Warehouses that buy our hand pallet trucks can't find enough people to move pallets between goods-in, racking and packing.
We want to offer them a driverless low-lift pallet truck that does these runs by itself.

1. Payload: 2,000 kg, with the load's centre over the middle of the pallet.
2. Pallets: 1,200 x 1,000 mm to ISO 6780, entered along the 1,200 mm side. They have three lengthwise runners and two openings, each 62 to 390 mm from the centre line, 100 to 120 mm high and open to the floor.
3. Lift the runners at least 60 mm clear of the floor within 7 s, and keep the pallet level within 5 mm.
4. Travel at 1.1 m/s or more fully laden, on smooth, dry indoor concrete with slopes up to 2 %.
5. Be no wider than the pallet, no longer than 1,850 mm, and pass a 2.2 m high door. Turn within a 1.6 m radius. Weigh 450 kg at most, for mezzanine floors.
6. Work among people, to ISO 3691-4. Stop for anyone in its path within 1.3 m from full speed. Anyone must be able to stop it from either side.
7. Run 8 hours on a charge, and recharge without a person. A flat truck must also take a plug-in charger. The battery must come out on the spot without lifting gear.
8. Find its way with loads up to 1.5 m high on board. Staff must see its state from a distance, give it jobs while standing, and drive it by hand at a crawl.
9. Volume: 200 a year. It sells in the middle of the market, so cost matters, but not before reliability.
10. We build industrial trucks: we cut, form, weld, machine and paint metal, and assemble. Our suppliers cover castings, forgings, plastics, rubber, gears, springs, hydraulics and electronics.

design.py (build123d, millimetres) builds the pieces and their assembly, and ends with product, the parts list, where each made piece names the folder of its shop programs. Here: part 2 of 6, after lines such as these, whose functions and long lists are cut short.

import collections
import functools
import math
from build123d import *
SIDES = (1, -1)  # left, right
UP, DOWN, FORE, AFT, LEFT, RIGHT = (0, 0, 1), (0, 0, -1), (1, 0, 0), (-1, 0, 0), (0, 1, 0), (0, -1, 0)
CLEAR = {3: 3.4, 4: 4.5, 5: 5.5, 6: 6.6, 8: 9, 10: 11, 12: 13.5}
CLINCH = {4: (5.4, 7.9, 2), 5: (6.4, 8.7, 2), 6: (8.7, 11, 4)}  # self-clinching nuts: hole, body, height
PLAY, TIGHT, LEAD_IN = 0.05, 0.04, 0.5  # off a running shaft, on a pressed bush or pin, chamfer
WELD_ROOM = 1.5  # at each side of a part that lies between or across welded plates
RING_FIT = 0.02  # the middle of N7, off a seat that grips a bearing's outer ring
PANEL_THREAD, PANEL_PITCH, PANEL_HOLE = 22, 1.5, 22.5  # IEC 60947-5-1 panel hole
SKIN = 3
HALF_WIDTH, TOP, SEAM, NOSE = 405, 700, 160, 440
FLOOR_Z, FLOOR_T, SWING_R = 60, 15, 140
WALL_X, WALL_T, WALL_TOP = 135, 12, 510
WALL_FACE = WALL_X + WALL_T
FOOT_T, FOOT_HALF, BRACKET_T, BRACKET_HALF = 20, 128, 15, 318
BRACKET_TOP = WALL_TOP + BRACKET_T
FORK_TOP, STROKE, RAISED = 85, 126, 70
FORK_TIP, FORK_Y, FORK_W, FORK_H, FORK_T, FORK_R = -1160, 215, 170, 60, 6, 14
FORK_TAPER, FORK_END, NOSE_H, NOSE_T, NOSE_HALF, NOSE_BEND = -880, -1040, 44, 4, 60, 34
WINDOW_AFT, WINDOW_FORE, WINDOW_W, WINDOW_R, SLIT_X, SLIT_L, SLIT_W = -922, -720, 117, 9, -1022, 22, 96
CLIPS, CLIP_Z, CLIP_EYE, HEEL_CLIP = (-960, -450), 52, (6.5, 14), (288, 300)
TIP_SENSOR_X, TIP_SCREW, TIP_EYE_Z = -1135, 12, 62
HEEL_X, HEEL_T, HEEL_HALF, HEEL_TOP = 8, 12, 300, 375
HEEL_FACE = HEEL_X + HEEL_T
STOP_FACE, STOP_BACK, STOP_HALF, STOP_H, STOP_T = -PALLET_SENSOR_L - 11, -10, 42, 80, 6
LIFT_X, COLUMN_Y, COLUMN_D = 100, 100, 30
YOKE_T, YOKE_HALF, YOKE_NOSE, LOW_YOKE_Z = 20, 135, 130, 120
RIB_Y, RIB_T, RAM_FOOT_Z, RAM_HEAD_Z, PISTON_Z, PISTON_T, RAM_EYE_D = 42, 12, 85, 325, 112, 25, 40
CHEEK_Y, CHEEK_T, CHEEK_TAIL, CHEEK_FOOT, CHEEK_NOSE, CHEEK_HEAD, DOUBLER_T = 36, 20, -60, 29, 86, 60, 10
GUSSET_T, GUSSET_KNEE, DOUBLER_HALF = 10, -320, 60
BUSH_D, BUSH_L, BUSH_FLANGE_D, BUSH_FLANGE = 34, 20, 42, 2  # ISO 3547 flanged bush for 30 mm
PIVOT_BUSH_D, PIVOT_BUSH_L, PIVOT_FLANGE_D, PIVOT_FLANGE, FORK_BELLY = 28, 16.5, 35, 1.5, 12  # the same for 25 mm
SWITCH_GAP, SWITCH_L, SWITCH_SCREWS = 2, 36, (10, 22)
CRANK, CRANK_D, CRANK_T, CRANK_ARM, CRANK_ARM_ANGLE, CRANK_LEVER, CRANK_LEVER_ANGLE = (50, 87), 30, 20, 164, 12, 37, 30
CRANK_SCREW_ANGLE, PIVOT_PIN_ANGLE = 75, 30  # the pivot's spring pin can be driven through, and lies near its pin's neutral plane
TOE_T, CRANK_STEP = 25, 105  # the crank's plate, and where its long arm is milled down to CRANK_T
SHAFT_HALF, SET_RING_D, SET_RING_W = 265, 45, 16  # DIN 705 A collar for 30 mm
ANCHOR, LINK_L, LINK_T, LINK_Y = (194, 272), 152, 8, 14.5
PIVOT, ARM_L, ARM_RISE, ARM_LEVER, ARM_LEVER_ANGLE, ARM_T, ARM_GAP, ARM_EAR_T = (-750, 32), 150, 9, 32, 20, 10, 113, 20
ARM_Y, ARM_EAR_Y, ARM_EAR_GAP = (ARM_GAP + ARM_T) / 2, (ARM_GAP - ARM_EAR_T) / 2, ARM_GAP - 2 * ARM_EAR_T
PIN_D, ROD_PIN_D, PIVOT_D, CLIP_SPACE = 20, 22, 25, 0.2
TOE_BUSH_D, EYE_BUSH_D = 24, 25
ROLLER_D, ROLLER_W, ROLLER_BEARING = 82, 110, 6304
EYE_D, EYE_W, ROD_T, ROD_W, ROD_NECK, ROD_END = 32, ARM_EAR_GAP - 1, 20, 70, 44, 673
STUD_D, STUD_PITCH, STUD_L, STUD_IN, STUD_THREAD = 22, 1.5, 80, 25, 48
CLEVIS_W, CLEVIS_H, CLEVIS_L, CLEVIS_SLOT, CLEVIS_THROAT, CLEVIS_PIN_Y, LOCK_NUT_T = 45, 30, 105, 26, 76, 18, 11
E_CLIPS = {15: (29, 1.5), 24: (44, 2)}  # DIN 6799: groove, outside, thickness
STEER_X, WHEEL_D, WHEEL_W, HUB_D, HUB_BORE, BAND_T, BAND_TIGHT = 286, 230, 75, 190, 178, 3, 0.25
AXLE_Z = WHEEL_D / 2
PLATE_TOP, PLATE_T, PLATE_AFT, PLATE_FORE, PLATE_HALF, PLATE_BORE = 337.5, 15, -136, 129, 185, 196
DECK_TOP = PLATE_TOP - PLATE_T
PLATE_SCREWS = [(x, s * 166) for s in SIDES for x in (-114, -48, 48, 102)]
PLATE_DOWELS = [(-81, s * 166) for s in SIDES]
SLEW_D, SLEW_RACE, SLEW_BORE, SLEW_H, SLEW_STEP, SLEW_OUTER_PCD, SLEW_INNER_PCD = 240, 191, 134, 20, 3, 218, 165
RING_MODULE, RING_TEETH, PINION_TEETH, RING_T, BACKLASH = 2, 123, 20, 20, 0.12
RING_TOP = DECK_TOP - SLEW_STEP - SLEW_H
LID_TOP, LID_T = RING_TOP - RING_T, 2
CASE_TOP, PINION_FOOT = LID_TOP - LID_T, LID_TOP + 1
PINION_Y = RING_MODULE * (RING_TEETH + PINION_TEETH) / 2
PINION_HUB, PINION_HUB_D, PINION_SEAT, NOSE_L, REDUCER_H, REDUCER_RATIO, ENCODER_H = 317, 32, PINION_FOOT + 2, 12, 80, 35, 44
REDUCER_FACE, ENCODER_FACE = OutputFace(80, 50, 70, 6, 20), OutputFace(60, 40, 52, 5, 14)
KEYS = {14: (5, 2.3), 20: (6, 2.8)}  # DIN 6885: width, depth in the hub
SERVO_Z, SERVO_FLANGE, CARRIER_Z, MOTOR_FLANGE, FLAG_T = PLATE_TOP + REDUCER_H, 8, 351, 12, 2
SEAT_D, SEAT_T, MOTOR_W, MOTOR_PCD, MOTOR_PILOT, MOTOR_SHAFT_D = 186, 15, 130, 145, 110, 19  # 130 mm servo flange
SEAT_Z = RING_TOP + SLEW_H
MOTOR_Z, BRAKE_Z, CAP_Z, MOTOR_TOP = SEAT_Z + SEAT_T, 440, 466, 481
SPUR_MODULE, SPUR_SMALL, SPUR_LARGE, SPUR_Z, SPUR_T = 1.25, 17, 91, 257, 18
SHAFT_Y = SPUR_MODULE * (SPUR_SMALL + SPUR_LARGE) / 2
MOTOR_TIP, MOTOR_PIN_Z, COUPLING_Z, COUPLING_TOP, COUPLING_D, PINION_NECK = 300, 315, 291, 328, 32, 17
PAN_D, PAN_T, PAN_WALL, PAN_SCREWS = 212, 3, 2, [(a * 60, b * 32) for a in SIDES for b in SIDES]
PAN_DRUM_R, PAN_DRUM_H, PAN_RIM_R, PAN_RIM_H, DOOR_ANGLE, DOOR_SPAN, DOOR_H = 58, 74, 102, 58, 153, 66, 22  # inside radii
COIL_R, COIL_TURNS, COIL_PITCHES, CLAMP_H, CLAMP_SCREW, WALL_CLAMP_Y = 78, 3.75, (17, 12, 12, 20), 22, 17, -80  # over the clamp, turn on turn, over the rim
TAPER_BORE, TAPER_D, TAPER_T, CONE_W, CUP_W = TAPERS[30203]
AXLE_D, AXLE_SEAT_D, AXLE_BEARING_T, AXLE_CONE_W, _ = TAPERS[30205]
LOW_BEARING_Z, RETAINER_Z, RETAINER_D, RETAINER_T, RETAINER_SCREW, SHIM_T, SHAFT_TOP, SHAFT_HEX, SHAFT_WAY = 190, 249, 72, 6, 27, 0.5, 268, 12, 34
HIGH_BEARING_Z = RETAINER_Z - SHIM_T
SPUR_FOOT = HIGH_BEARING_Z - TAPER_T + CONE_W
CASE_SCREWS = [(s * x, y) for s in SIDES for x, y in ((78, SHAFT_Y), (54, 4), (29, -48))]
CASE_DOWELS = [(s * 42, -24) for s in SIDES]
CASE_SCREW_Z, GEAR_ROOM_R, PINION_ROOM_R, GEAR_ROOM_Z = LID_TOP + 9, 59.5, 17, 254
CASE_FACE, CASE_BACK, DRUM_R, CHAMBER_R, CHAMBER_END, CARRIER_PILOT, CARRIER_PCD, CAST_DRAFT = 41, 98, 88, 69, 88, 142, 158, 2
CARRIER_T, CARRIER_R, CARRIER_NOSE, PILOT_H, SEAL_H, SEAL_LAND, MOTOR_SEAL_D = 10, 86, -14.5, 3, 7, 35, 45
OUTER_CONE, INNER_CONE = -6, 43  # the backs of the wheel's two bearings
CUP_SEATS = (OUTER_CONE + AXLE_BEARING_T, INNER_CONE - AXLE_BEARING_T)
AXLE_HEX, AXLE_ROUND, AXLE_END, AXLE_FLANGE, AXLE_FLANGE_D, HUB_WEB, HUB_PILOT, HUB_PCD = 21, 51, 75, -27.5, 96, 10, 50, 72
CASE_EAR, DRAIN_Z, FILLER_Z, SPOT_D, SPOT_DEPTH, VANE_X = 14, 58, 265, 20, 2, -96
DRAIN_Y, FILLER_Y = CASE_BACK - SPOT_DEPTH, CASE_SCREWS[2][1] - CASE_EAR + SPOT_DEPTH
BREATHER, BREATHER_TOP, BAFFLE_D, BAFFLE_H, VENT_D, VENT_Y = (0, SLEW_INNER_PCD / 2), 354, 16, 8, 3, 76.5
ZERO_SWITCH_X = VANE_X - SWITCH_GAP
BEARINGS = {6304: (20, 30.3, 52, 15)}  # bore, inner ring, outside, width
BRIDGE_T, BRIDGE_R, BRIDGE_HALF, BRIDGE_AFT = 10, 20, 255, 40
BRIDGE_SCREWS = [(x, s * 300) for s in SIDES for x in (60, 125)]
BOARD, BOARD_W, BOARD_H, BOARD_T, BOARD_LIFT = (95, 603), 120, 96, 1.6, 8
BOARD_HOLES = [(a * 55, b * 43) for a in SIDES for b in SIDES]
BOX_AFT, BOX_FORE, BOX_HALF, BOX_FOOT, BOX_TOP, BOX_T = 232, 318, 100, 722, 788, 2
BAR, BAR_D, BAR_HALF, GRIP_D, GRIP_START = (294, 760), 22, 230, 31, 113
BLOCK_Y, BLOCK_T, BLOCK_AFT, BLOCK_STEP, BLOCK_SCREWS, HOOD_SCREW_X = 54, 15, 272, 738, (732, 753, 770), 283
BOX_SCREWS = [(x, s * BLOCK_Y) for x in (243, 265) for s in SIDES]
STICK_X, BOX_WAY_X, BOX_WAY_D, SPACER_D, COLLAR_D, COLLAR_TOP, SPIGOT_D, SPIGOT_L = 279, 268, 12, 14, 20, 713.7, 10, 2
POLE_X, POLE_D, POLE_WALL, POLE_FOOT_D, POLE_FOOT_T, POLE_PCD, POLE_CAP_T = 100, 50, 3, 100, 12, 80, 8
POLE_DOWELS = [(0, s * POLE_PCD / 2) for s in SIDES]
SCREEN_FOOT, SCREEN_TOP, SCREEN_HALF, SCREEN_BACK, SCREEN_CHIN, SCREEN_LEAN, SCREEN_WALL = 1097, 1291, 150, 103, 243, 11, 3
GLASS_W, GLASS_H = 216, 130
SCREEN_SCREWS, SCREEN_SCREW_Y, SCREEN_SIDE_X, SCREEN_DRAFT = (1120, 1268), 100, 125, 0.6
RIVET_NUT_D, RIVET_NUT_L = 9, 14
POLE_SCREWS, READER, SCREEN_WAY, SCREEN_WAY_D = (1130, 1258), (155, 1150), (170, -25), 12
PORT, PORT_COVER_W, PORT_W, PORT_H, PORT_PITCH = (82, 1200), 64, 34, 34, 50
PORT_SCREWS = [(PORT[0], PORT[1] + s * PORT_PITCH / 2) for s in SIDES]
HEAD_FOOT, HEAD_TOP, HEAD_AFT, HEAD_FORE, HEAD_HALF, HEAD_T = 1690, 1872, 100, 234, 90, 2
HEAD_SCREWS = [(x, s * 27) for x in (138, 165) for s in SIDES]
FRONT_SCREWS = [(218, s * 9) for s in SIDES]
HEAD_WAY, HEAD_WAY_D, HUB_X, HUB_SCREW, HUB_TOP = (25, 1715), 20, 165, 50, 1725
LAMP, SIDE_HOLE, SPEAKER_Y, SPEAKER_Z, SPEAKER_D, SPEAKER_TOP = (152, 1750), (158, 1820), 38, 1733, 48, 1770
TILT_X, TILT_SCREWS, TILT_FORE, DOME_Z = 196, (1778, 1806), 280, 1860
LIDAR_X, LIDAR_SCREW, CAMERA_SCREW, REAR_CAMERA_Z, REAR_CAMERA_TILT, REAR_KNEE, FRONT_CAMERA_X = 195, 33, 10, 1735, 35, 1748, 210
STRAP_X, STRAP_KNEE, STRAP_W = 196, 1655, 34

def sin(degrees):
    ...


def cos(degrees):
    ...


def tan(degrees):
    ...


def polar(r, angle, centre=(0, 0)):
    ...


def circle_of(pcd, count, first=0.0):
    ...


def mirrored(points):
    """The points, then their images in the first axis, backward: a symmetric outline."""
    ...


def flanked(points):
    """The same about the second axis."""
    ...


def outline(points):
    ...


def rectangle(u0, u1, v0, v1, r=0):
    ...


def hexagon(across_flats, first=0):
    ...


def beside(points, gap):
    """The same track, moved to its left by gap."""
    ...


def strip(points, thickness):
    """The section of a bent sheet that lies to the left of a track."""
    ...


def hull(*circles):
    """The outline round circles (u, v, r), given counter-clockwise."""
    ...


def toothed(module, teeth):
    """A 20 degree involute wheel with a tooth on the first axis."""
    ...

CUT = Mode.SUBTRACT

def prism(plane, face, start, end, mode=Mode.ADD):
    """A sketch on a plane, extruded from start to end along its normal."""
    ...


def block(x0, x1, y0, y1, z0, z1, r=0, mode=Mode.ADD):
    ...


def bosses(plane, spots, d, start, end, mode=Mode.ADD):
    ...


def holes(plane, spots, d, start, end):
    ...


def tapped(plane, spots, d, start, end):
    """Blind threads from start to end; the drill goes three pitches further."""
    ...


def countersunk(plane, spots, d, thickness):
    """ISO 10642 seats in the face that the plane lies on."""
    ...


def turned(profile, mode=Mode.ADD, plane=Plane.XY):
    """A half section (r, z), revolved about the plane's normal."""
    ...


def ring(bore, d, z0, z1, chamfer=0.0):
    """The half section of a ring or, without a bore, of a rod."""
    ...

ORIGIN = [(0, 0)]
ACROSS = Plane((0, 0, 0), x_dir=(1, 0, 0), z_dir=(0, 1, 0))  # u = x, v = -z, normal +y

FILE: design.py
def make_pole_bridge():
    """Spans the battery, and carries the pole and, on its tongue, the handle."""
    top, foot = TOP - SKIN, BRACKET_TOP + BRIDGE_T
    with BuildPart() as bridge:
        prism(Plane.YZ, strip(flanked([(BRACKET_HALF, foot), (BRIDGE_HALF, foot, BRIDGE_R), (BRIDGE_HALF, top, BRIDGE_R + BRIDGE_T)]), BRIDGE_T), BRIDGE_AFT, WALL_FACE)
        prism(Plane.XY, outline(mirrored([(WALL_FACE, 80), (BOX_SCREWS[-1][0] + 17, BLOCK_Y + 16, 10)])), top - BRIDGE_T, top)
        holes(Plane.XY, BRIDGE_SCREWS, CLEAR[10], BRACKET_TOP, foot)
        holes(Plane.XY, [(POLE_X + x, y) for x, y in circle_of(POLE_PCD, 4, 45)], 8, top - BRIDGE_T, top)
        holes(Plane.XY, BOX_SCREWS, 6, top - BRIDGE_T, top)
        holes(Plane.XY, BOX_SCREWS, SPIGOT_D, top - SPIGOT_L - 0.2, top)
        holes(Plane.XY, [(POLE_X + x, y) for x, y in POLE_DOWELS], 5, top - BRIDGE_T, top)
        block(BOX_WAY_X - 10, BOX_FORE + 10, -10, 10, top - BRIDGE_T, top, 6, CUT)
    return bridge.part


def make_io_board():
    with BuildPart() as board:
        block(-BOARD_W / 2, BOARD_W / 2, -BOARD_H / 2, BOARD_H / 2, 0, BOARD_T)
        holes(Plane.XY, BOARD_HOLES, 3.2, 0, BOARD_T)
    return board.part


# ---------------------------------------------------------------- fork frame

def nose_track():
    return mirrored([(FORK_END - 0.85, FORK_W / 2), (FORK_TIP, NOSE_HALF, NOSE_BEND + NOSE_T)])


def make_fork():
    low, half, under = FORK_TOP - FORK_H, FORK_W / 2, FORK_TOP - FORK_T
    flat, inner = half - FORK_T - FORK_R, beside(nose_track(), NOSE_T + 0.2)
    with BuildPart() as fork:
        prism(Plane.XY, outline(inner), under, FORK_TOP)
        for s in SIDES:  # bend reliefs
            block(FORK_END - FORK_T, FORK_TAPER, s * flat, s * half, under, FORK_TOP, mode=CUT)
        prism(Plane.YZ, strip(flanked([(half, FORK_BELLY - 2), (half, FORK_TOP, FORK_R + FORK_T)]), FORK_T), FORK_END, HEEL_FACE)
        flange = [(FORK_END, FORK_TOP - NOSE_H), (FORK_TAPER, low), (PIVOT[0] - DOUBLER_HALF, low), (PIVOT[0] - 20, FORK_BELLY), (PIVOT[0] + 20, FORK_BELLY), (PIVOT[0] + DOUBLER_HALF, low), (HEEL_FACE, low)]
        prism(Plane.XZ, outline(flange + [(HEEL_FACE, 0), (FORK_END, 0)]), -half, half, CUT)
        block(WINDOW_AFT, WINDOW_FORE, -WINDOW_W / 2, WINDOW_W / 2, under, FORK_TOP, WINDOW_R, CUT)  # the roller and the arm's ears rise into it
        block(SLIT_X - SLIT_L / 2, SLIT_X + SLIT_L / 2, -SLIT_W / 2, SLIT_W / 2, under, FORK_TOP, FORK_T, CUT)
        holes(Plane.XZ, [PIVOT], PIVOT_BUSH_D, -half, half)  # reamed in one pass with the doublers
        for side in (Plane.XZ.offset(half), Plane((0, half, 2 * CLIP_Z), x_dir=FORE, z_dir=LEFT)):  # for the cable saddles
            countersunk(side, [(x, CLIP_Z) for x in CLIPS], 6, FORK_T)
        countersunk(Plane.XY.offset(FORK_TOP), [(TIP_SENSOR_X, s * TIP_SCREW) for s in SIDES], 4, FORK_T)
    return fork.part


def make_fork_nose():
    with BuildPart() as nose:
        prism(Plane.XY, strip(nose_track(), NOSE_T), FORK_TOP - NOSE_H, FORK_TOP)
        holes(Plane.YZ, [(0, TIP_EYE_Z)], 14, FORK_TIP, FORK_TIP + NOSE_T)
    return nose.part


def make_heel_stop():
    """The pallet is driven home against it, clear of the sensors and the wall, and rises with it. Its legs stand over the cheeks."""
    with BuildPart() as stop:
        prism(Plane.XY, strip(mirrored([(STOP_BACK, STOP_HALF), (STOP_FACE, STOP_HALF, 2 * STOP_T + 2)]), STOP_T), FORK_TOP, FORK_TOP + STOP_H)
    return stop.part


def make_doubler():
    x, z = PIVOT
    with BuildPart() as plate:
        prism(Plane.XZ, Pos(x, z) * outline(flanked([(22, -19, 6), (DOUBLER_HALF, -6, 6), (DOUBLER_HALF, 28, 4)])), -DOUBLER_T / 2, DOUBLER_T / 2)
        holes(Plane.XZ, [PIVOT], PIVOT_BUSH_D, -DOUBLER_T, DOUBLER_T)
    return plate.part


def make_cheek():
    """Carries the crank, and takes the fork's moment up to both yokes."""
    (x, z), under, top = CRANK, FORK_TOP - FORK_T, HEEL_TOP - YOKE_T
    with BuildPart() as plate:
        prism(Plane.XZ, outline([(CHEEK_TAIL, under), (CHEEK_TAIL, CHEEK_FOOT), (x - 10, CHEEK_FOOT, 30), (CHEEK_NOSE, z - 30, 25), (CHEEK_NOSE, LOW_YOKE_Z + YOKE_T + 10, 40), (CHEEK_HEAD, top), (HEEL_FACE, top), (HEEL_FACE, under)]), -CHEEK_T / 2, CHEEK_T / 2)
        holes(Plane.XZ, [CRANK], BUSH_D, -CHEEK_T, CHEEK_T)
        holes(Plane.XZ, [polar(CRANK_LEVER, CRANK_LEVER_ANGLE - 90 + crank_turn(STROKE), CRANK)], PIN_D + 2, -CHEEK_T, CHEEK_T)  # with the forks up, the clevis pin draws through this
    return plate.part


def make_gusset():
    """Closes the fork's root to a box, and leads the flange's pull into the cheek; turned over, it serves on the other side.

    Its tail is welded all along the flange and butt-welded to the doubler, so that no seam ends in the span.
    """
    inner, outer, tip = CHEEK_Y + CHEEK_T / 2, FORK_W / 2 - FORK_T, PIVOT[0] + DOUBLER_HALF
    with BuildPart() as plate:
        prism(Plane.XY, outline([(HEEL_FACE, inner), (HEEL_FACE, outer), (tip, outer), (tip, outer - DOUBLER_T), (GUSSET_KNEE, outer - DOUBLER_T), (CHEEK_TAIL, inner)]), -GUSSET_T / 2, GUSSET_T / 2)
    return plate.part


def make_heel_plate():
    with BuildPart() as plate:
        prism(Plane.YZ, outline(flanked([(HEEL_HALF, FORK_TOP), (HEEL_HALF, HEEL_TOP, 20)])), HEEL_X, HEEL_FACE)
        countersunk(Plane((HEEL_X, 0, 0), x_dir=RIGHT, z_dir=AFT), [(s * HEEL_CLIP[0], HEEL_CLIP[1]) for s in SIDES], 6, HEEL_T)
        holes(Plane.YZ, [(0, RAM_HEAD_Z)], 14, HEEL_X, HEEL_FACE)  # reaches the cylinder's set screw
    return plate.part


def yoke_plate(*corners):
    prism(Plane.XY, outline(mirrored(list(corners))), 0, YOKE_T)
    holes(Plane.XY, [(LIFT_X, s * COLUMN_Y) for s in SIDES], BUSH_D, 0, YOKE_T)


def make_upper_yoke():
    """Its wings lie on the cheeks; the lift switches sense its side."""
    wing = FORK_Y + CHEEK_Y + CHEEK_T / 2
    with BuildPart() as plate:
        yoke_plate((HEEL_FACE, wing), (CHEEK_HEAD, wing), (LIFT_X, YOKE_HALF, 10), (YOKE_NOSE, YOKE_HALF, 2))
    return plate.part


def make_lower_yoke():
    wing = FORK_Y - CHEEK_Y - CHEEK_T / 2
    with BuildPart() as plate:
        yoke_plate((HEEL_FACE, wing), (CHEEK_NOSE, wing), (YOKE_NOSE, YOKE_HALF, 8))
        prism(Plane.XY, hull((LIFT_X, 0, 33), (STEER_X, 0, 33)), 0, YOKE_T, CUT)
    return plate.part


def make_rib():
    with BuildPart() as plate:
        prism(Plane.XZ, rectangle(HEEL_FACE, YOKE_NOSE - 2, LOW_YOKE_Z + YOKE_T, HEEL_TOP - YOKE_T), -RIB_T / 2, RIB_T / 2)
        holes(Plane.XZ, [(LIFT_X, RAM_HEAD_Z)], PIN_D, -RIB_T, RIB_T)
    return plate.part


# ---------------------------------------------------------------- lift linkage

CRANK_END, CRANK_TOE = polar(CRANK_ARM, CRANK_ARM_ANGLE), polar(CRANK_LEVER, CRANK_LEVER_ANGLE - 90)
ARM_EAR, ARM_AXLE = polar(ARM_LEVER, 90 - ARM_LEVER_ANGLE), (-ARM_L, ARM_RISE)
ARM_HUB, ARM_BELLY = (4, -1, 19), (-60, ARM_RISE, 27)
SET_RING_Y = FORK_Y - CHEEK_Y - CHEEK_T / 2 - BUSH_FLANGE - CLIP_SPACE - SET_RING_W / 2
RAM_CLIP_Y, LINK_CLIP_Y = RIB_Y + RIB_T / 2 + WELD_ROOM, LINK_Y + LINK_T / 2 + CLIP_SPACE
COLUMN_CLIP_Z = (WALL_TOP - FLOOR_Z) / 2 - E_CLIPS[24][1]
CRANK_SCREW_WAY, PIVOT_PIN_WAY = (Plane((0, 0, 0), z_dir=(cos(angle), 0, sin(angle))) for angle in (CRANK_SCREW_ANGLE, PIVOT_PIN_ANGLE))


def pin(d, z0, z1, clip=None, clip_z=0.0, ends=SIDES):
    """A ground pin along z; with a clip's size, it has a groove outward of clip_z at those ends."""
    turned(ring(0, d - PLAY, z0, z1, 1))
    for s in ends * bool(clip):
        turned(ring(clip, d + 1, s * clip_z - s * 0.025, s * (clip_z + E_CLIPS[clip][1] + 0.025)), CUT)


def make_column():
    """Stands on its one clip, and is locked by a set screw in the foot plate. Its top floats in the bracket, under the battery tray."""
    middle = (WALL_TOP + FLOOR_Z) / 2
    with BuildPart() as part:
        pin(COLUMN_D, FLOOR_Z - FOOT_T - middle, BRACKET_TOP - 2 * WELD_ROOM - middle, 24, COLUMN_CLIP_Z, (-1,))
    return part.part


def make_crank_shaft():
    """Plain from end to end: each crank has its own link, so it carries bending only, 260 MPa at most. Two collars are set to the welded frame."""
    with BuildPart() as part:
        pin(CRANK_D, -SHAFT_HALF, SHAFT_HALF)
    return part.part


def make_cylinder_pin():
    with BuildPart() as part:
        pin(PIN_D, -55, 55, 15, RAM_CLIP_Y)
    return part.part


def make_link_pin():
    with BuildPart() as part:
        pin(PIN_D, -24, 24, 15, LINK_CLIP_Y)
    return part.part


def make_pivot_pin():
    with BuildPart() as part:
        pin(PIVOT_D, -FORK_W / 2, FORK_W / 2)
        holes(Plane.YZ, [(0, ARM_EAR_Y)], 6, -PIVOT_D, PIVOT_D)
    return part.part


def make_roller_axle():
    with BuildPart() as part:
        turned(ring(0, PIN_D - PLAY, -ARM_Y - ARM_T / 2, ARM_Y + ARM_T / 2, 1))
        holes(Plane.YZ, [(0, ARM_Y)], 4, -PIN_D, PIN_D)
    return part.part


def make_roller_sleeve():
    """Stands between the bearings' inner rings, and passes side thrust from one arm plate to the other."""
    half = ROLLER_W / 2 - BEARINGS[ROLLER_BEARING][3]
    with BuildPart() as sleeve:
        turned(ring(PIN_D + 0.5, 26, -half, half, LEAD_IN))
    return sleeve.part


def make_rod_pin():
    """Pinned in the rod's eye, which backs it right up to the bushes in the arm's ears."""
    with BuildPart() as part:
        pin(ROD_PIN_D, -ARM_GAP / 2, ARM_GAP / 2)
        holes(Plane.YZ, ORIGIN, 5, -ROD_PIN_D, ROD_PIN_D)
    return part.part


def make_clevis_pin():
    with BuildPart() as part:
        pin(PIN_D, -CLEVIS_W / 2, CLEVIS_W / 2)
        holes(Plane.YZ, [(0, CLEVIS_PIN_Y)], 5, -PIN_D, PIN_D)
    return part.part


def make_bell_crank():
    """As thick as the toe's bush needs; the long arm's end is milled to pass between the link plates."""
    with BuildPart() as crank:
        prism(Plane.XZ, hull((0, 5, 27), (*CRANK_TOE, 18), (*CRANK_END, 20)), -TOE_T / 2, TOE_T / 2)
        for s in SIDES:
            block(CRANK_STEP, 200, s * CRANK_T / 2, s * TOE_T, -50, 100, mode=CUT)
        holes(Plane.XZ, ORIGIN, CRANK_D, -CRANK_T, CRANK_T)
        holes(Plane.XZ, [CRANK_TOE], TOE_BUSH_D, -CRANK_T, CRANK_T)
        holes(Plane.XZ, [CRANK_END], PIN_D + 3, -CRANK_T, CRANK_T)
        holes(CRANK_SCREW_WAY, ORIGIN, 8, 0, 40)
    return crank.part


def make_link_plate():
    with BuildPart() as link:
        prism(Plane.XZ, hull((0, 0, 19), (LINK_L, 0, 19)), -LINK_T / 2, LINK_T / 2)
        holes(Plane.XZ, [(0, 0), (LINK_L, 0)], PIN_D, -LINK_T, LINK_T)
    return link.part


def make_arm_plate():
    with BuildPart() as arm:
        prism(Plane.XZ, hull(ARM_HUB, ARM_BELLY, (*ARM_AXLE, 20)), -ARM_T / 2, ARM_T / 2)
        holes(Plane.XZ, ORIGIN, PIVOT_D, -ARM_T, ARM_T)
        holes(Plane.XZ, [ARM_AXLE], PIN_D, -ARM_T, ARM_T)
        holes(Plane.XY, [(-ARM_L, 0)], 4, -ARM_L, ARM_L)
    return arm.part


def make_arm_ear():
    """Welded inside each arm plate; it holds a bush of the rod's pin, next to the eye."""
    with BuildPart() as ear:
        prism(Plane.XZ, hull(ARM_HUB, (*ARM_EAR, 18), (-72, ARM_RISE, 20)), -ARM_EAR_T / 2, ARM_EAR_T / 2)
        holes(Plane.XZ, ORIGIN, PIVOT_D, -ARM_EAR_T, ARM_EAR_T)
        holes(Plane.XZ, [ARM_EAR], EYE_BUSH_D, -ARM_EAR_T, ARM_EAR_T)
        holes(PIVOT_PIN_WAY, ORIGIN, 6, -45, 45)
    return ear.part


def make_arm_web():
    with BuildPart() as web:
        block(-84, -30, -ARM_EAR_GAP / 2, ARM_EAR_GAP / 2, ARM_RISE - ARM_T / 2, ARM_RISE + ARM_T / 2)
    return web.part


def make_push_rod():
    """Its broad end is welded along the whole eye; the stud lies in the notch of the other. It buckles at 100 kN."""
    notch = STUD_D / 2 + 0.1
    with BuildPart() as rod:
        prism(Plane.XY, outline(mirrored([(EYE_D / 2, ROD_W / 2), (ROD_END - 140, ROD_W / 2, 60), (ROD_END, ROD_NECK / 2), (ROD_END, notch), (ROD_END - STUD_IN, notch)])), -ROD_T / 2, ROD_T / 2)
    return rod.part


def make_rod_eye():
    with BuildPart() as eye:
        turned(ring(ROD_PIN_D, EYE_D, -EYE_W / 2, EYE_W / 2, LEAD_IN))
        holes(Plane.YZ, ORIGIN, 5, -EYE_D, EYE_D)
    return eye.part


def make_rod_stud():
    with BuildPart() as stud:
        turned(ring(0, STUD_D, 0, STUD_L, 1.2))
    return stud.part


def make_clevis():
    """Long enough that, with the forks up, a spanner reaches the lock nut behind the cheeks."""
    with BuildPart() as clevis:
        prism(Plane.XZ, outline(mirrored([(-CLEVIS_L, CLEVIS_H / 2), (CLEVIS_H / 2, CLEVIS_H / 2, CLEVIS_H / 2)])), -CLEVIS_W / 2, CLEVIS_W / 2)
        block(-CLEVIS_THROAT, CLEVIS_L, -CLEVIS_SLOT / 2, CLEVIS_SLOT / 2, -CLEVIS_H, CLEVIS_H, 7, CUT)
        holes(Plane.XZ, ORIGIN, PIN_D, -CLEVIS_W, CLEVIS_W)
        holes(Plane.XY, [(0, CLEVIS_PIN_Y)], 5, -CLEVIS_H, CLEVIS_H)
        holes(Plane.YZ, ORIGIN, STUD_D, -CLEVIS_L, -CLEVIS_THROAT + 7)
    return clevis.part


# ---------------------------------------------------------------- steered drive

SLEW_INNER_SCREWS, SLEW_OUTER_SCREWS = circle_of(SLEW_INNER_PCD, 8, 22.5), circle_of(SLEW_OUTER_PCD, 8, 22.5)
FLAG_SCREWS = SLEW_INNER_SCREWS[3:5]
REDUCER_SCREWS, ENCODER_SCREWS = ([(x, y + s * PINION_Y) for x, y in circle_of(face.pcd, 4, 45)] for s, face in ((-1, REDUCER_FACE), (1, ENCODER_FACE)))
AXLE = Plane((0, 0, AXLE_Z), x_dir=FORE, z_dir=LEFT)


def make_drive_plate():
    with BuildPart() as plate:
        block(PLATE_AFT, PLATE_FORE, -PLATE_HALF, PLATE_HALF, DECK_TOP, PLATE_TOP, 10)
        holes(Plane.XY, ORIGIN, PLATE_BORE, DECK_TOP, PLATE_TOP)
        for s, face in ((-1, REDUCER_FACE), (1, ENCODER_FACE)):
            holes(Plane.XY, [(0, s * PINION_Y)], face.pilot, DECK_TOP, PLATE_TOP)
        countersunk(Plane((0, 0, DECK_TOP), x_dir=FORE, z_dir=DOWN), [(x, -y) for x, y in REDUCER_SCREWS], REDUCER_FACE.screw, PLATE_T)
        holes(Plane.XY, ENCODER_SCREWS, CLEAR[ENCODER_FACE.screw], DECK_TOP, PLATE_TOP)
        holes(Plane.XY, PLATE_DOWELS, 10 + PLAY, DECK_TOP, PLATE_TOP)
        holes(Plane.XY, SLEW_OUTER_SCREWS, CLEAR[8], DECK_TOP, PLATE_TOP)
        holes(Plane.XY, PLATE_SCREWS, CLEAR[12], DECK_TOP, PLATE_TOP)
        holes(Plane.XY, [(ZERO_SWITCH_X - x, 0) for x in SWITCH_SCREWS], 4, DECK_TOP, PLATE_TOP)
    return plate.part


def make_ring_gear():
    """Runs open under the cover; an arm that reaches for it through the skirt breaks a scanner's field, which stops the drives."""
    pilot, top = (SLEW_BORE - PLAY) / 2, RING_TOP + PILOT_H
    with BuildPart() as gear:
        prism(Plane.XY, toothed(RING_MODULE, RING_TEETH), LID_TOP, RING_TOP)
        turned([(0, RING_TOP), (pilot, RING_TOP), (pilot, top - LEAD_IN), (pilot - LEAD_IN, top), (0, top)])
        holes(Plane.XY, ORIGIN, 36, LID_TOP, top)
        holes(Plane.XY, ORIGIN, MOTOR_SEAL_D, top - SEAL_H, top)
        holes(Plane.XY, SLEW_INNER_SCREWS + [BREATHER], 8, LID_TOP, top)
        holes(Plane.XY, [BREATHER], BAFFLE_D, LID_TOP, LID_TOP + BAFFLE_H)  # spray settles here, and drains back through the lid's vent
        holes(Plane.XY, CASE_SCREWS, CLEAR[8], LID_TOP, top)
        holes(Plane.XY, CASE_SCREWS, 15, CASE_SCREW_Z, top)
        holes(Plane.XY, CASE_DOWELS, 8.05, LID_TOP, top)
    return gear.part


def keyed_pinion(face):
    """The end washer lies sunk in its foot, clear of the gear housing as that swings by."""
    key, depth = KEYS[face.shaft]
    prism(Plane.XY, toothed(RING_MODULE, PINION_TEETH), PINION_FOOT, RING_TOP)
    bosses(Plane.XY, ORIGIN, PINION_HUB_D, RING_TOP, PINION_HUB)
    holes(Plane.XY, ORIGIN, face.shaft, PINION_FOOT, PINION_HUB)
    holes(Plane.XY, ORIGIN, WIDE_WASHER[face.screw][1] + 1, PINION_FOOT, PINION_SEAT)
    block(0, face.shaft / 2 + depth, -key / 2, key / 2, PINION_FOOT, PINION_HUB, mode=CUT)  # DIN 6885 keyway


def make_steering_pinion():
    with BuildPart() as gear:
        keyed_pinion(REDUCER_FACE)
    return gear.part


def make_encoder_pinion():
    with BuildPart() as gear:
        keyed_pinion(ENCODER_FACE)
    return gear.part


def make_cable_pan():
    """Turns with the motor. The coil of its leads lies on it, between drum and rim."""
    with BuildPart() as pan:
        turned(ring(2 * (PAN_DRUM_R - 1), PAN_D, BRAKE_Z, BRAKE_Z + PAN_T))
        holes(Plane.XY, PAN_SCREWS, CLEAR[4], BRAKE_Z, CAP_Z)
        holes(Plane.XY, [(0, -COIL_R - CLAMP_SCREW)], 5, BRAKE_Z, CAP_Z)
    return pan.part


def make_pan_drum():
    """The coil closes onto it. The leads come from the motor's cap through its door, which lies opposite the seam."""
    with BuildPart() as drum:
        turned(ring(2 * PAN_DRUM_R, 2 * (PAN_DRUM_R + PAN_WALL), 0, PAN_DRUM_H))
        prism(Plane.XY, outline(ORIGIN + [polar(PAN_RIM_R, 180 + s * DOOR_SPAN / 2) for s in SIDES]), 0, DOOR_H, CUT)
    return drum.part


def make_pan_rim():
    """The coil opens against it, and so keeps clear of the steering motor."""
    with BuildPart() as rim:
        turned(ring(2 * PAN_RIM_R, 2 * (PAN_RIM_R + PAN_WALL), 0, PAN_RIM_H))
    return rim.part


def make_motor_seat():
    pilot = (SLEW_BORE - PLAY) / 2
    with BuildPart() as seat:
        turned([(MOTOR_PILOT / 2, SEAT_Z - PILOT_H), (pilot - LEAD_IN, SEAT_Z - PILOT_H), (pilot, SEAT_Z - PILOT_H + LEAD_IN), (pilot, SEAT_Z), (SEAT_D / 2, SEAT_Z),
                (SEAT_D / 2, MOTOR_Z), (MOTOR_PILOT / 2 + LEAD_IN, MOTOR_Z), (MOTOR_PILOT / 2, MOTOR_Z - LEAD_IN)])
        holes(Plane.XY, SLEW_INNER_SCREWS + [BREATHER], CLEAR[8], SEAT_Z, MOTOR_Z)
        holes(Plane.XY, [polar(MOTOR_PCD / 2, a) for a in (45, 135, 225, 315)], 8, SEAT_Z - PILOT_H, MOTOR_Z)
    return seat.part

def make_zero_flag():
    """Its vane passes the switch nearer than any screw head does."""
    with BuildPart() as flag:
        block(VANE_X + 10, -MOTOR_W / 2 - 1, -42, 42, MOTOR_Z, MOTOR_Z + FLAG_T, 3)
        prism(Plane.XZ, strip([(VANE_X, PLATE_TOP + 15), (VANE_X, MOTOR_Z, 2 * FLAG_T), (VANE_X + 10, MOTOR_Z)], FLAG_T), -7, 7)
        holes(Plane.XY, FLAG_SCREWS, CLEAR[8], MOTOR_Z, PLATE_TOP)
    return flag.part


def make_motor_pinion():
    with BuildPart() as gear:
        prism(Plane.XY, toothed(SPUR_MODULE, SPUR_SMALL), SPUR_Z - 1, SPUR_Z + SPUR_T + 1)
        neck, r = PINION_NECK / 2, COUPLING_D / 2  # the seal runs on the coupling
        turned([(0, SPUR_Z + SPUR_T + 1), (neck, SPUR_Z + SPUR_T + 1), (neck, COUPLING_Z), (r - 1.5, COUPLING_Z), (r, COUPLING_Z + 3), (r, COUPLING_TOP), (0, COUPLING_TOP)])
        holes(Plane.XY, ORIGIN, MOTOR_SHAFT_D, MOTOR_TIP - 1, COUPLING_TOP)
        holes(Plane.XZ, [(0, MOTOR_PIN_Z)], 6, -20, 20)
    return gear.part


def make_spur_wheel():
    with BuildPart() as gear:
        prism(Plane.XY, toothed(SPUR_MODULE, SPUR_LARGE), SPUR_Z, SPUR_Z + SPUR_T)
        bosses(Plane.XY, ORIGIN, 23, SPUR_FOOT, SPUR_Z)
        prism(Plane.XY, hexagon(SHAFT_HEX + 0.1), SPUR_FOOT, CASE_TOP, CUT)
        holes(Plane.XY, ORIGIN, 24, SHAFT_TOP + 0.5, CASE_TOP)
    return gear.part


def make_bearing_sleeve():
    """Stands between the two cones."""
    with BuildPart() as sleeve:
        turned(ring(TAPER_BORE + 0.1, 24, LOW_BEARING_Z + TAPER_T, HIGH_BEARING_Z - TAPER_T, LEAD_IN))
    return sleeve.part


def make_axle_sleeve():
    """With its shim it stands between the wheel's two cones, so that the crown screw's force passes the rollers by."""
    with BuildPart() as sleeve:
        turned(ring(AXLE_D + 0.1, 33, OUTER_CONE + AXLE_CONE_W, INNER_CONE - AXLE_CONE_W - SHIM_T, LEAD_IN))
    return sleeve.part


def make_bearing_retainer():
    """Takes the bevel pinion's thrust; the shim under it sets the end float."""
    with BuildPart() as retainer:
        turned(ring(30, RETAINER_D, RETAINER_Z, RETAINER_Z + RETAINER_T))
        countersunk(Plane.XY.offset(RETAINER_Z + RETAINER_T), [(s * RETAINER_SCREW, 0) for s in SIDES], 6, RETAINER_T)
    return retainer.part


def housing_plan():
    return hull((0, SHAFT_Y, GEAR_ROOM_R + 5), *((*CASE_SCREWS[i], CASE_EAR) for i in (3, 5, 2, 0)))


def make_housing_lid():
    """Sealed to the housing and the ring gear with liquid gasket."""
    with BuildPart() as lid:
        prism(Plane.XY, housing_plan(), CASE_TOP, LID_TOP)
        holes(Plane.XY, ORIGIN, 30, CASE_TOP, LID_TOP)
        holes(Plane.XY, [(0, VENT_Y)], VENT_D, CASE_TOP, LID_TOP)  # over the spur wheel's calm middle, out of line with the breather
        holes(Plane.XY, CASE_SCREWS + CASE_DOWELS, CLEAR[8], CASE_TOP, LID_TOP)
    return lid.part


def housing_blank(stock):
    """The gear housing's outside as cast, parted on the upright shaft; stock lies on the two faces that are milled."""
    face, back, k = CASE_FACE - stock, CASE_BACK - SHAFT_Y, tan(CAST_DRAFT)
    top = CASE_TOP + stock + bool(stock) * 1.5
    with BuildPart() as casting:
        prism(Plane.XY, housing_plan(), 230, 290)
        prism(Plane.YZ, outline([(-70, 246), (SHAFT_Y, 238), (140, 241), (140, top - bool(stock) * 1.5), (SHAFT_Y, top), (-70, top - bool(stock) * 2.8)]), -100, 100, Mode.INTERSECT)
        prism(Plane.XY, outline(flanked([(46, CASE_FACE + 1, 6), (48, SHAFT_Y), (45, CASE_BACK - 3, 10)])), AXLE_Z + 30, 250)
        turned([(0, face), (DRUM_R - (SHAFT_Y - face) * k, face), (DRUM_R, SHAFT_Y), (DRUM_R - back * k, CASE_BACK, 8), (0, CASE_BACK)], plane=AXLE)
    return casting.part


def housing_casting(stock=0.0):
    blank, face, k = housing_blank(stock), CASE_FACE - stock, tan(CAST_DRAFT)
    with BuildPart() as casting:
        add(blank)
        turned([(0, face), (CHAMBER_R + stock * k, face), (CHAMBER_R - (CHAMBER_END - CASE_FACE) * k, CHAMBER_END, 4), (0, CHAMBER_END)], CUT, AXLE)
    return casting.part


def make_gear_housing():
    """One oil bath, filled to the closed plug at the spur wheel's teeth, covers both stages and all four bearings. It breathes through the lid."""
    casting, shaft = housing_casting(), [(0, SHAFT_Y)]
    with BuildPart() as housing:
        add(casting)
        holes(Plane.XY, shaft, 2 * GEAR_ROOM_R, GEAR_ROOM_Z, CASE_TOP)
        holes(Plane.XY, ORIGIN, 2 * PINION_ROOM_R, GEAR_ROOM_Z, CASE_TOP)
        holes(Plane.XY, shaft, RETAINER_D + 2, RETAINER_Z, CASE_TOP)
        tapped(Plane.XY, [(s * RETAINER_SCREW, SHAFT_Y) for s in SIDES], 6, RETAINER_Z, RETAINER_Z - 12)
        holes(Plane.XY, shaft, TAPER_D, LOW_BEARING_Z, CASE_TOP)
        holes(Plane.XY, shaft, SHAFT_WAY, AXLE_Z + 50, CASE_TOP)
        tapped(Plane.XY, CASE_SCREWS, 8, CASE_TOP, CASE_TOP - 16)
        holes(Plane.XY, CASE_DOWELS, 8, CASE_TOP - 12, CASE_TOP)
        holes(AXLE, ORIGIN, CARRIER_PILOT, CASE_FACE, CASE_FACE + PILOT_H + 1)
        tapped(AXLE, circle_of(CARRIER_PCD, 6), 8, CASE_FACE, CASE_FACE + 18)
        holes(ACROSS, [(0, -DRAIN_Z)], SPOT_D, DRAIN_Y, CASE_BACK)
        holes(ACROSS, [(0, -DRAIN_Z)], 12, CHAMBER_END - 1, DRAIN_Y)
        holes(ACROSS, [(0, -FILLER_Z)], SPOT_D, FILLER_Y - SPOT_DEPTH, FILLER_Y)
        tapped(ACROSS, [(0, -FILLER_Z)], 12, FILLER_Y, FILLER_Y + 12)
        holes(ACROSS, [(0, -FILLER_Z)], 7, FILLER_Y, 0)
    return housing.part


def make_bearing_carrier():
    """Along the axle; its flange closes the gear housing, on liquid gasket. The outer cup's bore also takes the seal."""
    seat, end, pilot, (outer, inner) = (AXLE_SEAT_D - RING_FIT) / 2, CASE_FACE + PILOT_H, (CARRIER_PILOT - PLAY) / 2, CUP_SEATS
    with BuildPart() as carrier:
        turned([(seat + LEAD_IN, CARRIER_NOSE), (34, CARRIER_NOSE), (35, CARRIER_NOSE + 1), (35, 15), (48, CASE_FACE - CARRIER_T), (CARRIER_R, CASE_FACE - CARRIER_T), (CARRIER_R, CASE_FACE),
                (pilot, CASE_FACE), (pilot, end - LEAD_IN), (pilot - LEAD_IN, end), (seat + LEAD_IN, end), (seat, end - LEAD_IN), (seat, inner), (22, inner),
                (22, outer), (seat, outer), (seat, CARRIER_NOSE + LEAD_IN)])
        holes(Plane.XY, circle_of(CARRIER_PCD, 6), CLEAR[8], CASE_FACE - CARRIER_T, CASE_FACE)
    return carrier.part


def make_wheel_shaft():
    """Its journal runs on into the crown wheel and centres it; the hexagon only drives."""
    pilot, r, land, collar = (HUB_PILOT - PLAY) / 2, AXLE_D / 2 + 0.005, SEAL_LAND / 2, CARRIER_NOSE - 1
    with BuildPart() as shaft:
        turned([(0, AXLE_FLANGE - 8), (pilot - 1, AXLE_FLANGE - 8), (pilot, AXLE_FLANGE - 7), (pilot, AXLE_FLANGE), (AXLE_FLANGE_D / 2, AXLE_FLANGE), (AXLE_FLANGE_D / 2, collar),
                (land, collar), (land, OUTER_CONE - 1.5), (land - 0.7, OUTER_CONE), (r, OUTER_CONE), (r, AXLE_ROUND - 1), (r - LEAD_IN, AXLE_ROUND), (r - LEAD_IN, AXLE_END), (0, AXLE_END)])
        prism(Plane.XY, rectangle(-r, r, -r, r) - hexagon(AXLE_HEX), AXLE_ROUND, AXLE_END, CUT)
        holes(Plane.XY, circle_of(HUB_PCD, 6), 10, AXLE_FLANGE, collar)
        tapped(Plane.XY, ORIGIN, 8, AXLE_END, AXLE_END - 20)
    return shaft.part


def make_wheel_hub():
    """The tyre's band is pressed on; its bore is so far under the seat that a tyre of any batch grips."""
    half, r = WHEEL_W / 2, HUB_D / 2
    with BuildPart() as hub:
        turned([(HUB_PILOT / 2, AXLE_FLANGE - HUB_WEB), (r - 1, -half), (r, 1 - half), (r, half - 1), (r - 1, half),
                (HUB_BORE / 2, half), (HUB_BORE / 2, AXLE_FLANGE + 4), (HUB_BORE / 2 - 4, AXLE_FLANGE), (HUB_PILOT / 2, AXLE_FLANGE)])
        holes(Plane.XY, circle_of(HUB_PCD, 6), CLEAR[10], -half, AXLE_FLANGE)
    return hub.part


# ---------------------------------------------------------------- handle

def make_handle_base():
    with BuildPart() as base:
        prism(Plane.XZ, strip([(BOX_AFT, BOX_TOP), (BOX_AFT, BOX_FOOT, 2 * BOX_T), (BOX_FORE, BOX_FOOT, 2 * BOX_T), (BOX_FORE, BOX_TOP)], BOX_T), -BOX_HALF, BOX_HALF)
        holes(Plane.XY, BOX_SCREWS, CLEAR[6], BOX_FOOT, BOX_FOOT + BOX_T)
        holes(Plane.XY, [(BOX_WAY_X, 0)], BOX_WAY_D, BOX_FOOT, BOX_FOOT + BOX_T)
        holes(Plane.YZ, [(s * BLOCK_Y, z) for s in SIDES for z in BLOCK_SCREWS], CLEAR[4], BOX_FORE - BOX_T, BOX_FORE)
        holes(Plane.YZ, [(s * BLOCK_Y, BAR[1]) for s in SIDES], 9, BOX_AFT, BOX_AFT + BOX_T)  # reach the bar's set screws
    return base.part


def make_handle_hood():
    with BuildPart() as hood:
        prism(Plane.YZ, strip(flanked([(BOX_HALF, BOX_FOOT + 2 * BOX_T), (BOX_HALF, BOX_TOP, 2 * BOX_T)]), BOX_T), BOX_AFT + BOX_T + 0.3, BOX_FORE - BOX_T - 0.3)
        holes(Plane.XZ, [BAR], BAR_D + 1, -BOX_HALF, BOX_HALF)
        holes(Plane.XY, [(STICK_X, 0)], PANEL_HOLE, BOX_TOP - BOX_T, BOX_TOP)
        holes(Plane.XY, [(HOOD_SCREW_X, s * BLOCK_Y) for s in SIDES], CLEAR[4], BOX_TOP - BOX_T, BOX_TOP)
        holes(Plane.XY, BOX_SCREWS, 11, BOX_TOP - BOX_T, BOX_TOP)  # the handle comes off whole through these
    return hood.part


def make_bar_block():
    """Bolted down to the bridge, so that the hands' force passes the sheet by."""
    front, top, floor, heel = BOX_FORE - BOX_T, BOX_TOP - BOX_T, BOX_FOOT + BOX_T, BOX_AFT + 2 * BOX_T
    with BuildPart() as part:
        prism(Plane.XZ, outline([(heel, floor), (front, floor, 3), (front, top), (BLOCK_AFT, top), (BLOCK_AFT, BLOCK_STEP, 1.5), (heel, BLOCK_STEP)]), -BLOCK_T / 2, BLOCK_T / 2)
        holes(Plane.XY, [(x, 0) for x, _ in BOX_SCREWS[::2]], CLEAR[6], floor, BLOCK_STEP)
        holes(Plane.XZ, [BAR], BAR_D + 0.2, -BLOCK_T, BLOCK_T)
        tapped(Plane.YZ, [(0, z) for z in BLOCK_SCREWS], 4, front, front - 8)
        tapped(Plane.XY, [(HOOD_SCREW_X, 0)], 4, top, top - 8)
        holes(Plane.YZ, [(0, BAR[1])], 6, BLOCK_AFT, BAR[0])
    return part.part


def make_handlebar():
    with BuildPart() as bar:
        turned(ring(BAR_D - 4, BAR_D, -BAR_HALF, BAR_HALF))
    return bar.part


def make_handle_spacer():
    """Its neck passes through the cover, which comes down on its collar if someone leans there."""
    with BuildPart() as spacer:
        turned(ring(CLEAR[6], SPACER_D, TOP - SKIN, BOX_FOOT, LEAD_IN))
        turned(ring(CLEAR[6], COLLAR_D, TOP - SKIN, COLLAR_TOP, LEAD_IN))
        turned(ring(CLEAR[6], SPIGOT_D - 0.1, TOP - SKIN - SPIGOT_L, TOP))  # stands in a counterbore of the bridge
    return spacer.part


# ---------------------------------------------------------------- pole, screen and head

SCREEN_H, ANGLE_Y = SCREEN_TOP - SCREEN_FOOT, SCREEN_HALF - SCREEN_WALL - 0.32
GLASS = Plane((SCREEN_CHIN - SCREEN_H / 2 * tan(SCREEN_LEAN), 0, SCREEN_FOOT + SCREEN_H / 2), x_dir=LEFT, z_dir=(cos(SCREEN_LEAN), 0, sin(SCREEN_LEAN)))
STRAP_SEAT = Plane((STRAP_X - 28 * cos(45), 0, STRAP_KNEE - 28 * sin(45)), x_dir=LEFT, z_dir=(sin(45), 0, -cos(45)))
REAR_SEAT = Plane(Plane.XZ.from_local_coords(polar(26, 90 + REAR_CAMERA_TILT, (HEAD_AFT, REAR_KNEE))), x_dir=LEFT, z_dir=(-cos(REAR_CAMERA_TILT), 0, -sin(REAR_CAMERA_TILT))).offset(HEAD_T)


def make_pole():
    with BuildPart() as pole:
        turned(ring(POLE_D - 2 * POLE_WALL, POLE_D, TOP + 2, HEAD_FOOT - POLE_CAP_T))
        holes(Plane.YZ, [(0, z) for z in POLE_SCREWS], RIVET_NUT_D, 0, POLE_D)
    return pole.part


def make_pole_foot():
    with BuildPart() as foot:
        turned(ring(POLE_D + 0.4, POLE_FOOT_D, TOP, TOP + POLE_FOOT_T))
        holes(Plane.XY, circle_of(POLE_PCD, 4, 45), CLEAR[8], TOP, TOP + POLE_FOOT_T)
        holes(Plane.XY, POLE_DOWELS, 5 + PLAY, TOP, TOP + POLE_FOOT_T)
    return foot.part


def make_pole_cap():
    with BuildPart() as cap:
        block(POLE_X - 31, HEAD_SCREWS[-1][0] + 12, -38, 38, HEAD_FOOT - POLE_CAP_T, HEAD_FOOT, 12)
        holes(Plane.XY, HEAD_SCREWS, CLEAR[6], HEAD_FOOT - POLE_CAP_T, HEAD_FOOT)
        holes(Plane.XY, [(POLE_X + 12, 0)], 8, HEAD_FOOT - POLE_CAP_T, HEAD_FOOT)  # vent
    return cap.part


def drafted(x):
    """How far the screen case's walls have drawn in there."""
    return (x - SCREEN_BACK) * tan(SCREEN_DRAFT)


def screen_body(inset):
    plans = [Plane.YZ.offset(x) * rectangle(edge - SCREEN_HALF, SCREEN_HALF - edge, SCREEN_FOOT + edge, SCREEN_TOP - edge, 12 - edge)
             for x in (SCREEN_BACK, SCREEN_CHIN + 5) for edge in [inset + drafted(x)]]
    with BuildPart() as body:
        loft(plans, ruled=True)
        split(bisect_by=GLASS.offset(-inset), keep=Keep.BOTTOM)
        fillet(body.faces().sort_by(Axis.X)[-1].edges(), 6 - inset)
    return body.part


def screen_moulding():
    outside, room, half = screen_body(0), screen_body(SCREEN_WALL), GLASS_H / 2 * cos(SCREEN_LEAN) + 0.8
    with BuildPart() as case:
        add(outside)
        add(room, mode=CUT)
        holes(Plane.XY, [(POLE_X, 0)], POLE_D + 1, SCREEN_FOOT, SCREEN_TOP)
        prism(Plane.YZ, Pos(0, GLASS.origin.Z - 0.3) * rectangle(-GLASS_W / 2 - 0.3, GLASS_W / 2 + 0.3, -half, half, 2), SCREEN_BACK, SCREEN_CHIN, CUT)
    return case.part


def make_screen_case():
    moulding = screen_moulding()
    with BuildPart() as case:
        add(moulding)
        holes(Plane.XZ, [READER], PANEL_HOLE, 0, SCREEN_HALF)
        holes(Plane.XZ, [(SCREEN_SIDE_X, z) for z in SCREEN_SCREWS], CLEAR[4], -SCREEN_HALF, SCREEN_HALF)
        holes(Plane.XY, mirrored([SCREEN_WAY]), SCREEN_WAY_D, SCREEN_FOOT, GLASS.origin.Z)
    return case.part


def make_screen_back():
    """Its channel lies round the front of the pole."""
    inset, r, hug = SCREEN_WALL + 0.3, POLE_D / 2 + 0.1, POLE_X + POLE_D / 2
    with BuildPart() as back:
        prism(Plane.XY, strip(mirrored([(SCREEN_BACK, SCREEN_HALF), (SCREEN_BACK, r, 2 * HEAD_T), (hug, r, HEAD_T)]), HEAD_T), SCREEN_FOOT, SCREEN_TOP)
        prism(Plane.YZ, rectangle(inset - SCREEN_HALF, SCREEN_HALF - inset, SCREEN_FOOT + inset, SCREEN_TOP - inset, 12 - inset), POLE_X, hug + HEAD_T, Mode.INTERSECT)
        holes(Plane.YZ, [(s * SCREEN_SCREW_Y, z) for s in SIDES for z in SCREEN_SCREWS], CLEAR[4], POLE_X, hug)
        holes(Plane.YZ, [(0, z) for z in POLE_SCREWS], CLEAR[6], POLE_X, hug + HEAD_T)
        prism(Plane.YZ, Pos(*PORT) * rectangle(-PORT_W * 3 / 4, PORT_W / 4, -PORT_H / 2, PORT_H / 2, 4), POLE_X, hug, CUT)  # reaches the display's plugs
        holes(Plane.YZ, PORT_SCREWS, CLINCH[4][0], POLE_X, hug)
    return back.part


def make_port_cover():
    half = PORT_COVER_W / 2
    with BuildPart() as cover:
        prism(Plane.YZ, Pos(*PORT) * rectangle(-half, half, -half, half, 4), SCREEN_BACK - HEAD_T, SCREEN_BACK)
        holes(Plane.YZ, PORT_SCREWS, CLEAR[4], POLE_X, SCREEN_BACK)
    return cover.part


def make_screen_angle():
    """The same angle, turned over, serves on the right."""
    seat, side, half = SCREEN_BACK + HEAD_T, ANGLE_Y, (SCREEN_SCREWS[1] - SCREEN_SCREWS[0]) / 2
    with BuildPart() as angle:
        prism(Plane.XY, strip([(SCREEN_SIDE_X + 8, side), (seat, side, 2 * HEAD_T), (seat, SCREEN_SCREW_Y - 10)], HEAD_T), -half - 10, half + 10)
        holes(Plane.YZ, [(SCREEN_SCREW_Y, s * half) for s in SIDES], CLINCH[4][0], seat, seat + HEAD_T)
        holes(Plane.XZ, [(SCREEN_SIDE_X, s * half) for s in SIDES], CLINCH[4][0], -side, HEAD_T - side)
    return angle.part


def make_head_side():
    with BuildPart() as side:
        prism(Plane.XZ, outline([(HEAD_AFT, HEAD_FOOT, 2 * SKIN), (HEAD_FORE, HEAD_FOOT), (HEAD_FORE, HEAD_TOP), (HEAD_AFT, HEAD_TOP, 2 * SKIN)]), -HEAD_T / 2, HEAD_T / 2)
        prism(Plane.XZ, Pos(*SIDE_HOLE) * hull((0, -8, 16), (0, 8, 16)), -HEAD_T, HEAD_T, CUT)
        holes(Plane.XZ, [LAMP], PANEL_HOLE, -HEAD_T, HEAD_T)
        holes(Plane.XZ, [(TILT_X, z) for z in TILT_SCREWS], CLINCH[4][0], -HEAD_T, HEAD_T)
    return side.part


def make_head_frame():
    half, floor = HEAD_HALF - HEAD_T, HEAD_FOOT + SKIN
    with BuildPart() as frame:
        prism(Plane.XZ, strip([(HEAD_FORE, HEAD_TOP), (HEAD_AFT, HEAD_TOP, 2 * SKIN), (HEAD_AFT, HEAD_FOOT, 2 * SKIN), (HEAD_FORE, HEAD_FOOT)], SKIN), -half, half)
        holes(Plane.XY, [(LIDAR_X, s * LIDAR_SCREW) for s in SIDES], CLINCH[4][0], HEAD_TOP - SKIN, HEAD_TOP)
        holes(Plane.XY, [(LIDAR_X, 0)], 14, HEAD_TOP - SKIN, HEAD_TOP)
        prism(Plane.YZ, rectangle(-45, 45, 1776, 1834, 8), HEAD_AFT, HEAD_AFT + SKIN, CUT)
        for s in SIDES:
            prism(Plane.YZ, hull((s * 69, 1725, 7), (s * 69, 1785, 7)), HEAD_AFT, HEAD_AFT + SKIN, CUT)
        holes(Plane.YZ, [(s * CAMERA_SCREW, REAR_CAMERA_Z) for s in SIDES], CLEAR[4], HEAD_AFT, HEAD_AFT + SKIN)
        holes(Plane.XY, HEAD_SCREWS, CLINCH[6][0], HEAD_FOOT, floor)
        holes(Plane.XY, FRONT_SCREWS + [(HUB_X, s * HUB_SCREW) for s in SIDES], CLEAR[4], HEAD_FOOT, floor)
        holes(Plane.YZ, [HEAD_WAY], HEAD_WAY_D, HEAD_AFT, HEAD_AFT + SKIN)
    return frame.part


def make_speaker_panel():
    floor, half = HEAD_FOOT + SKIN, HEAD_HALF - 2 * SKIN
    with BuildPart() as panel:
        prism(Plane.XZ, strip([(FRONT_CAMERA_X - 6, floor), (HEAD_FORE, floor, 2 * HEAD_T), (HEAD_FORE, SPEAKER_TOP, 2 * HEAD_T), (FRONT_CAMERA_X - 10, SPEAKER_TOP)], HEAD_T), -half, half)
        holes(Plane.YZ, [(s * SPEAKER_Y, SPEAKER_Z) for s in SIDES], SPEAKER_D + 0.4, HEAD_FORE - HEAD_T, HEAD_FORE)
        holes(Plane.XY, FRONT_SCREWS, CLINCH[4][0], floor, floor + HEAD_T)
        holes(Plane.XY, [(FRONT_CAMERA_X, s * LIDAR_SCREW) for s in SIDES], CLINCH[4][0], SPEAKER_TOP - HEAD_T, SPEAKER_TOP)
    return panel.part


def make_tilt_bracket():
    half, aft, fore = HEAD_HALF + SKIN, TILT_X - 13, TILT_X + 13
    with BuildPart() as bracket:
        prism(Plane.XY, strip(mirrored([(aft, -half), (TILT_FORE, -half, 2 * SKIN)]), SKIN), TILT_SCREWS[0] - 14, DOME_Z + 18)
        prism(Plane.XZ, outline([(aft, TILT_SCREWS[0] - 14, 10), (fore, TILT_SCREWS[0] - 14, 10), (fore, 1815, 10), (248, DOME_Z - 18, 10), (TILT_FORE, DOME_Z - 18), (TILT_FORE, DOME_Z + 18), (246, DOME_Z + 18, 20), (aft, 1828, 20)]), -half, half, Mode.INTERSECT)
        prism(Plane.XZ, hull((TILT_X, TILT_SCREWS[0] - 3, CLEAR[4] / 2), (TILT_X, TILT_SCREWS[1] + 6, CLEAR[4] / 2)), -half, half, CUT)
        holes(Plane.YZ, [(s * CAMERA_SCREW, DOME_Z) for s in SIDES], CLEAR[4], TILT_FORE - SKIN, TILT_FORE)
    return bracket.part
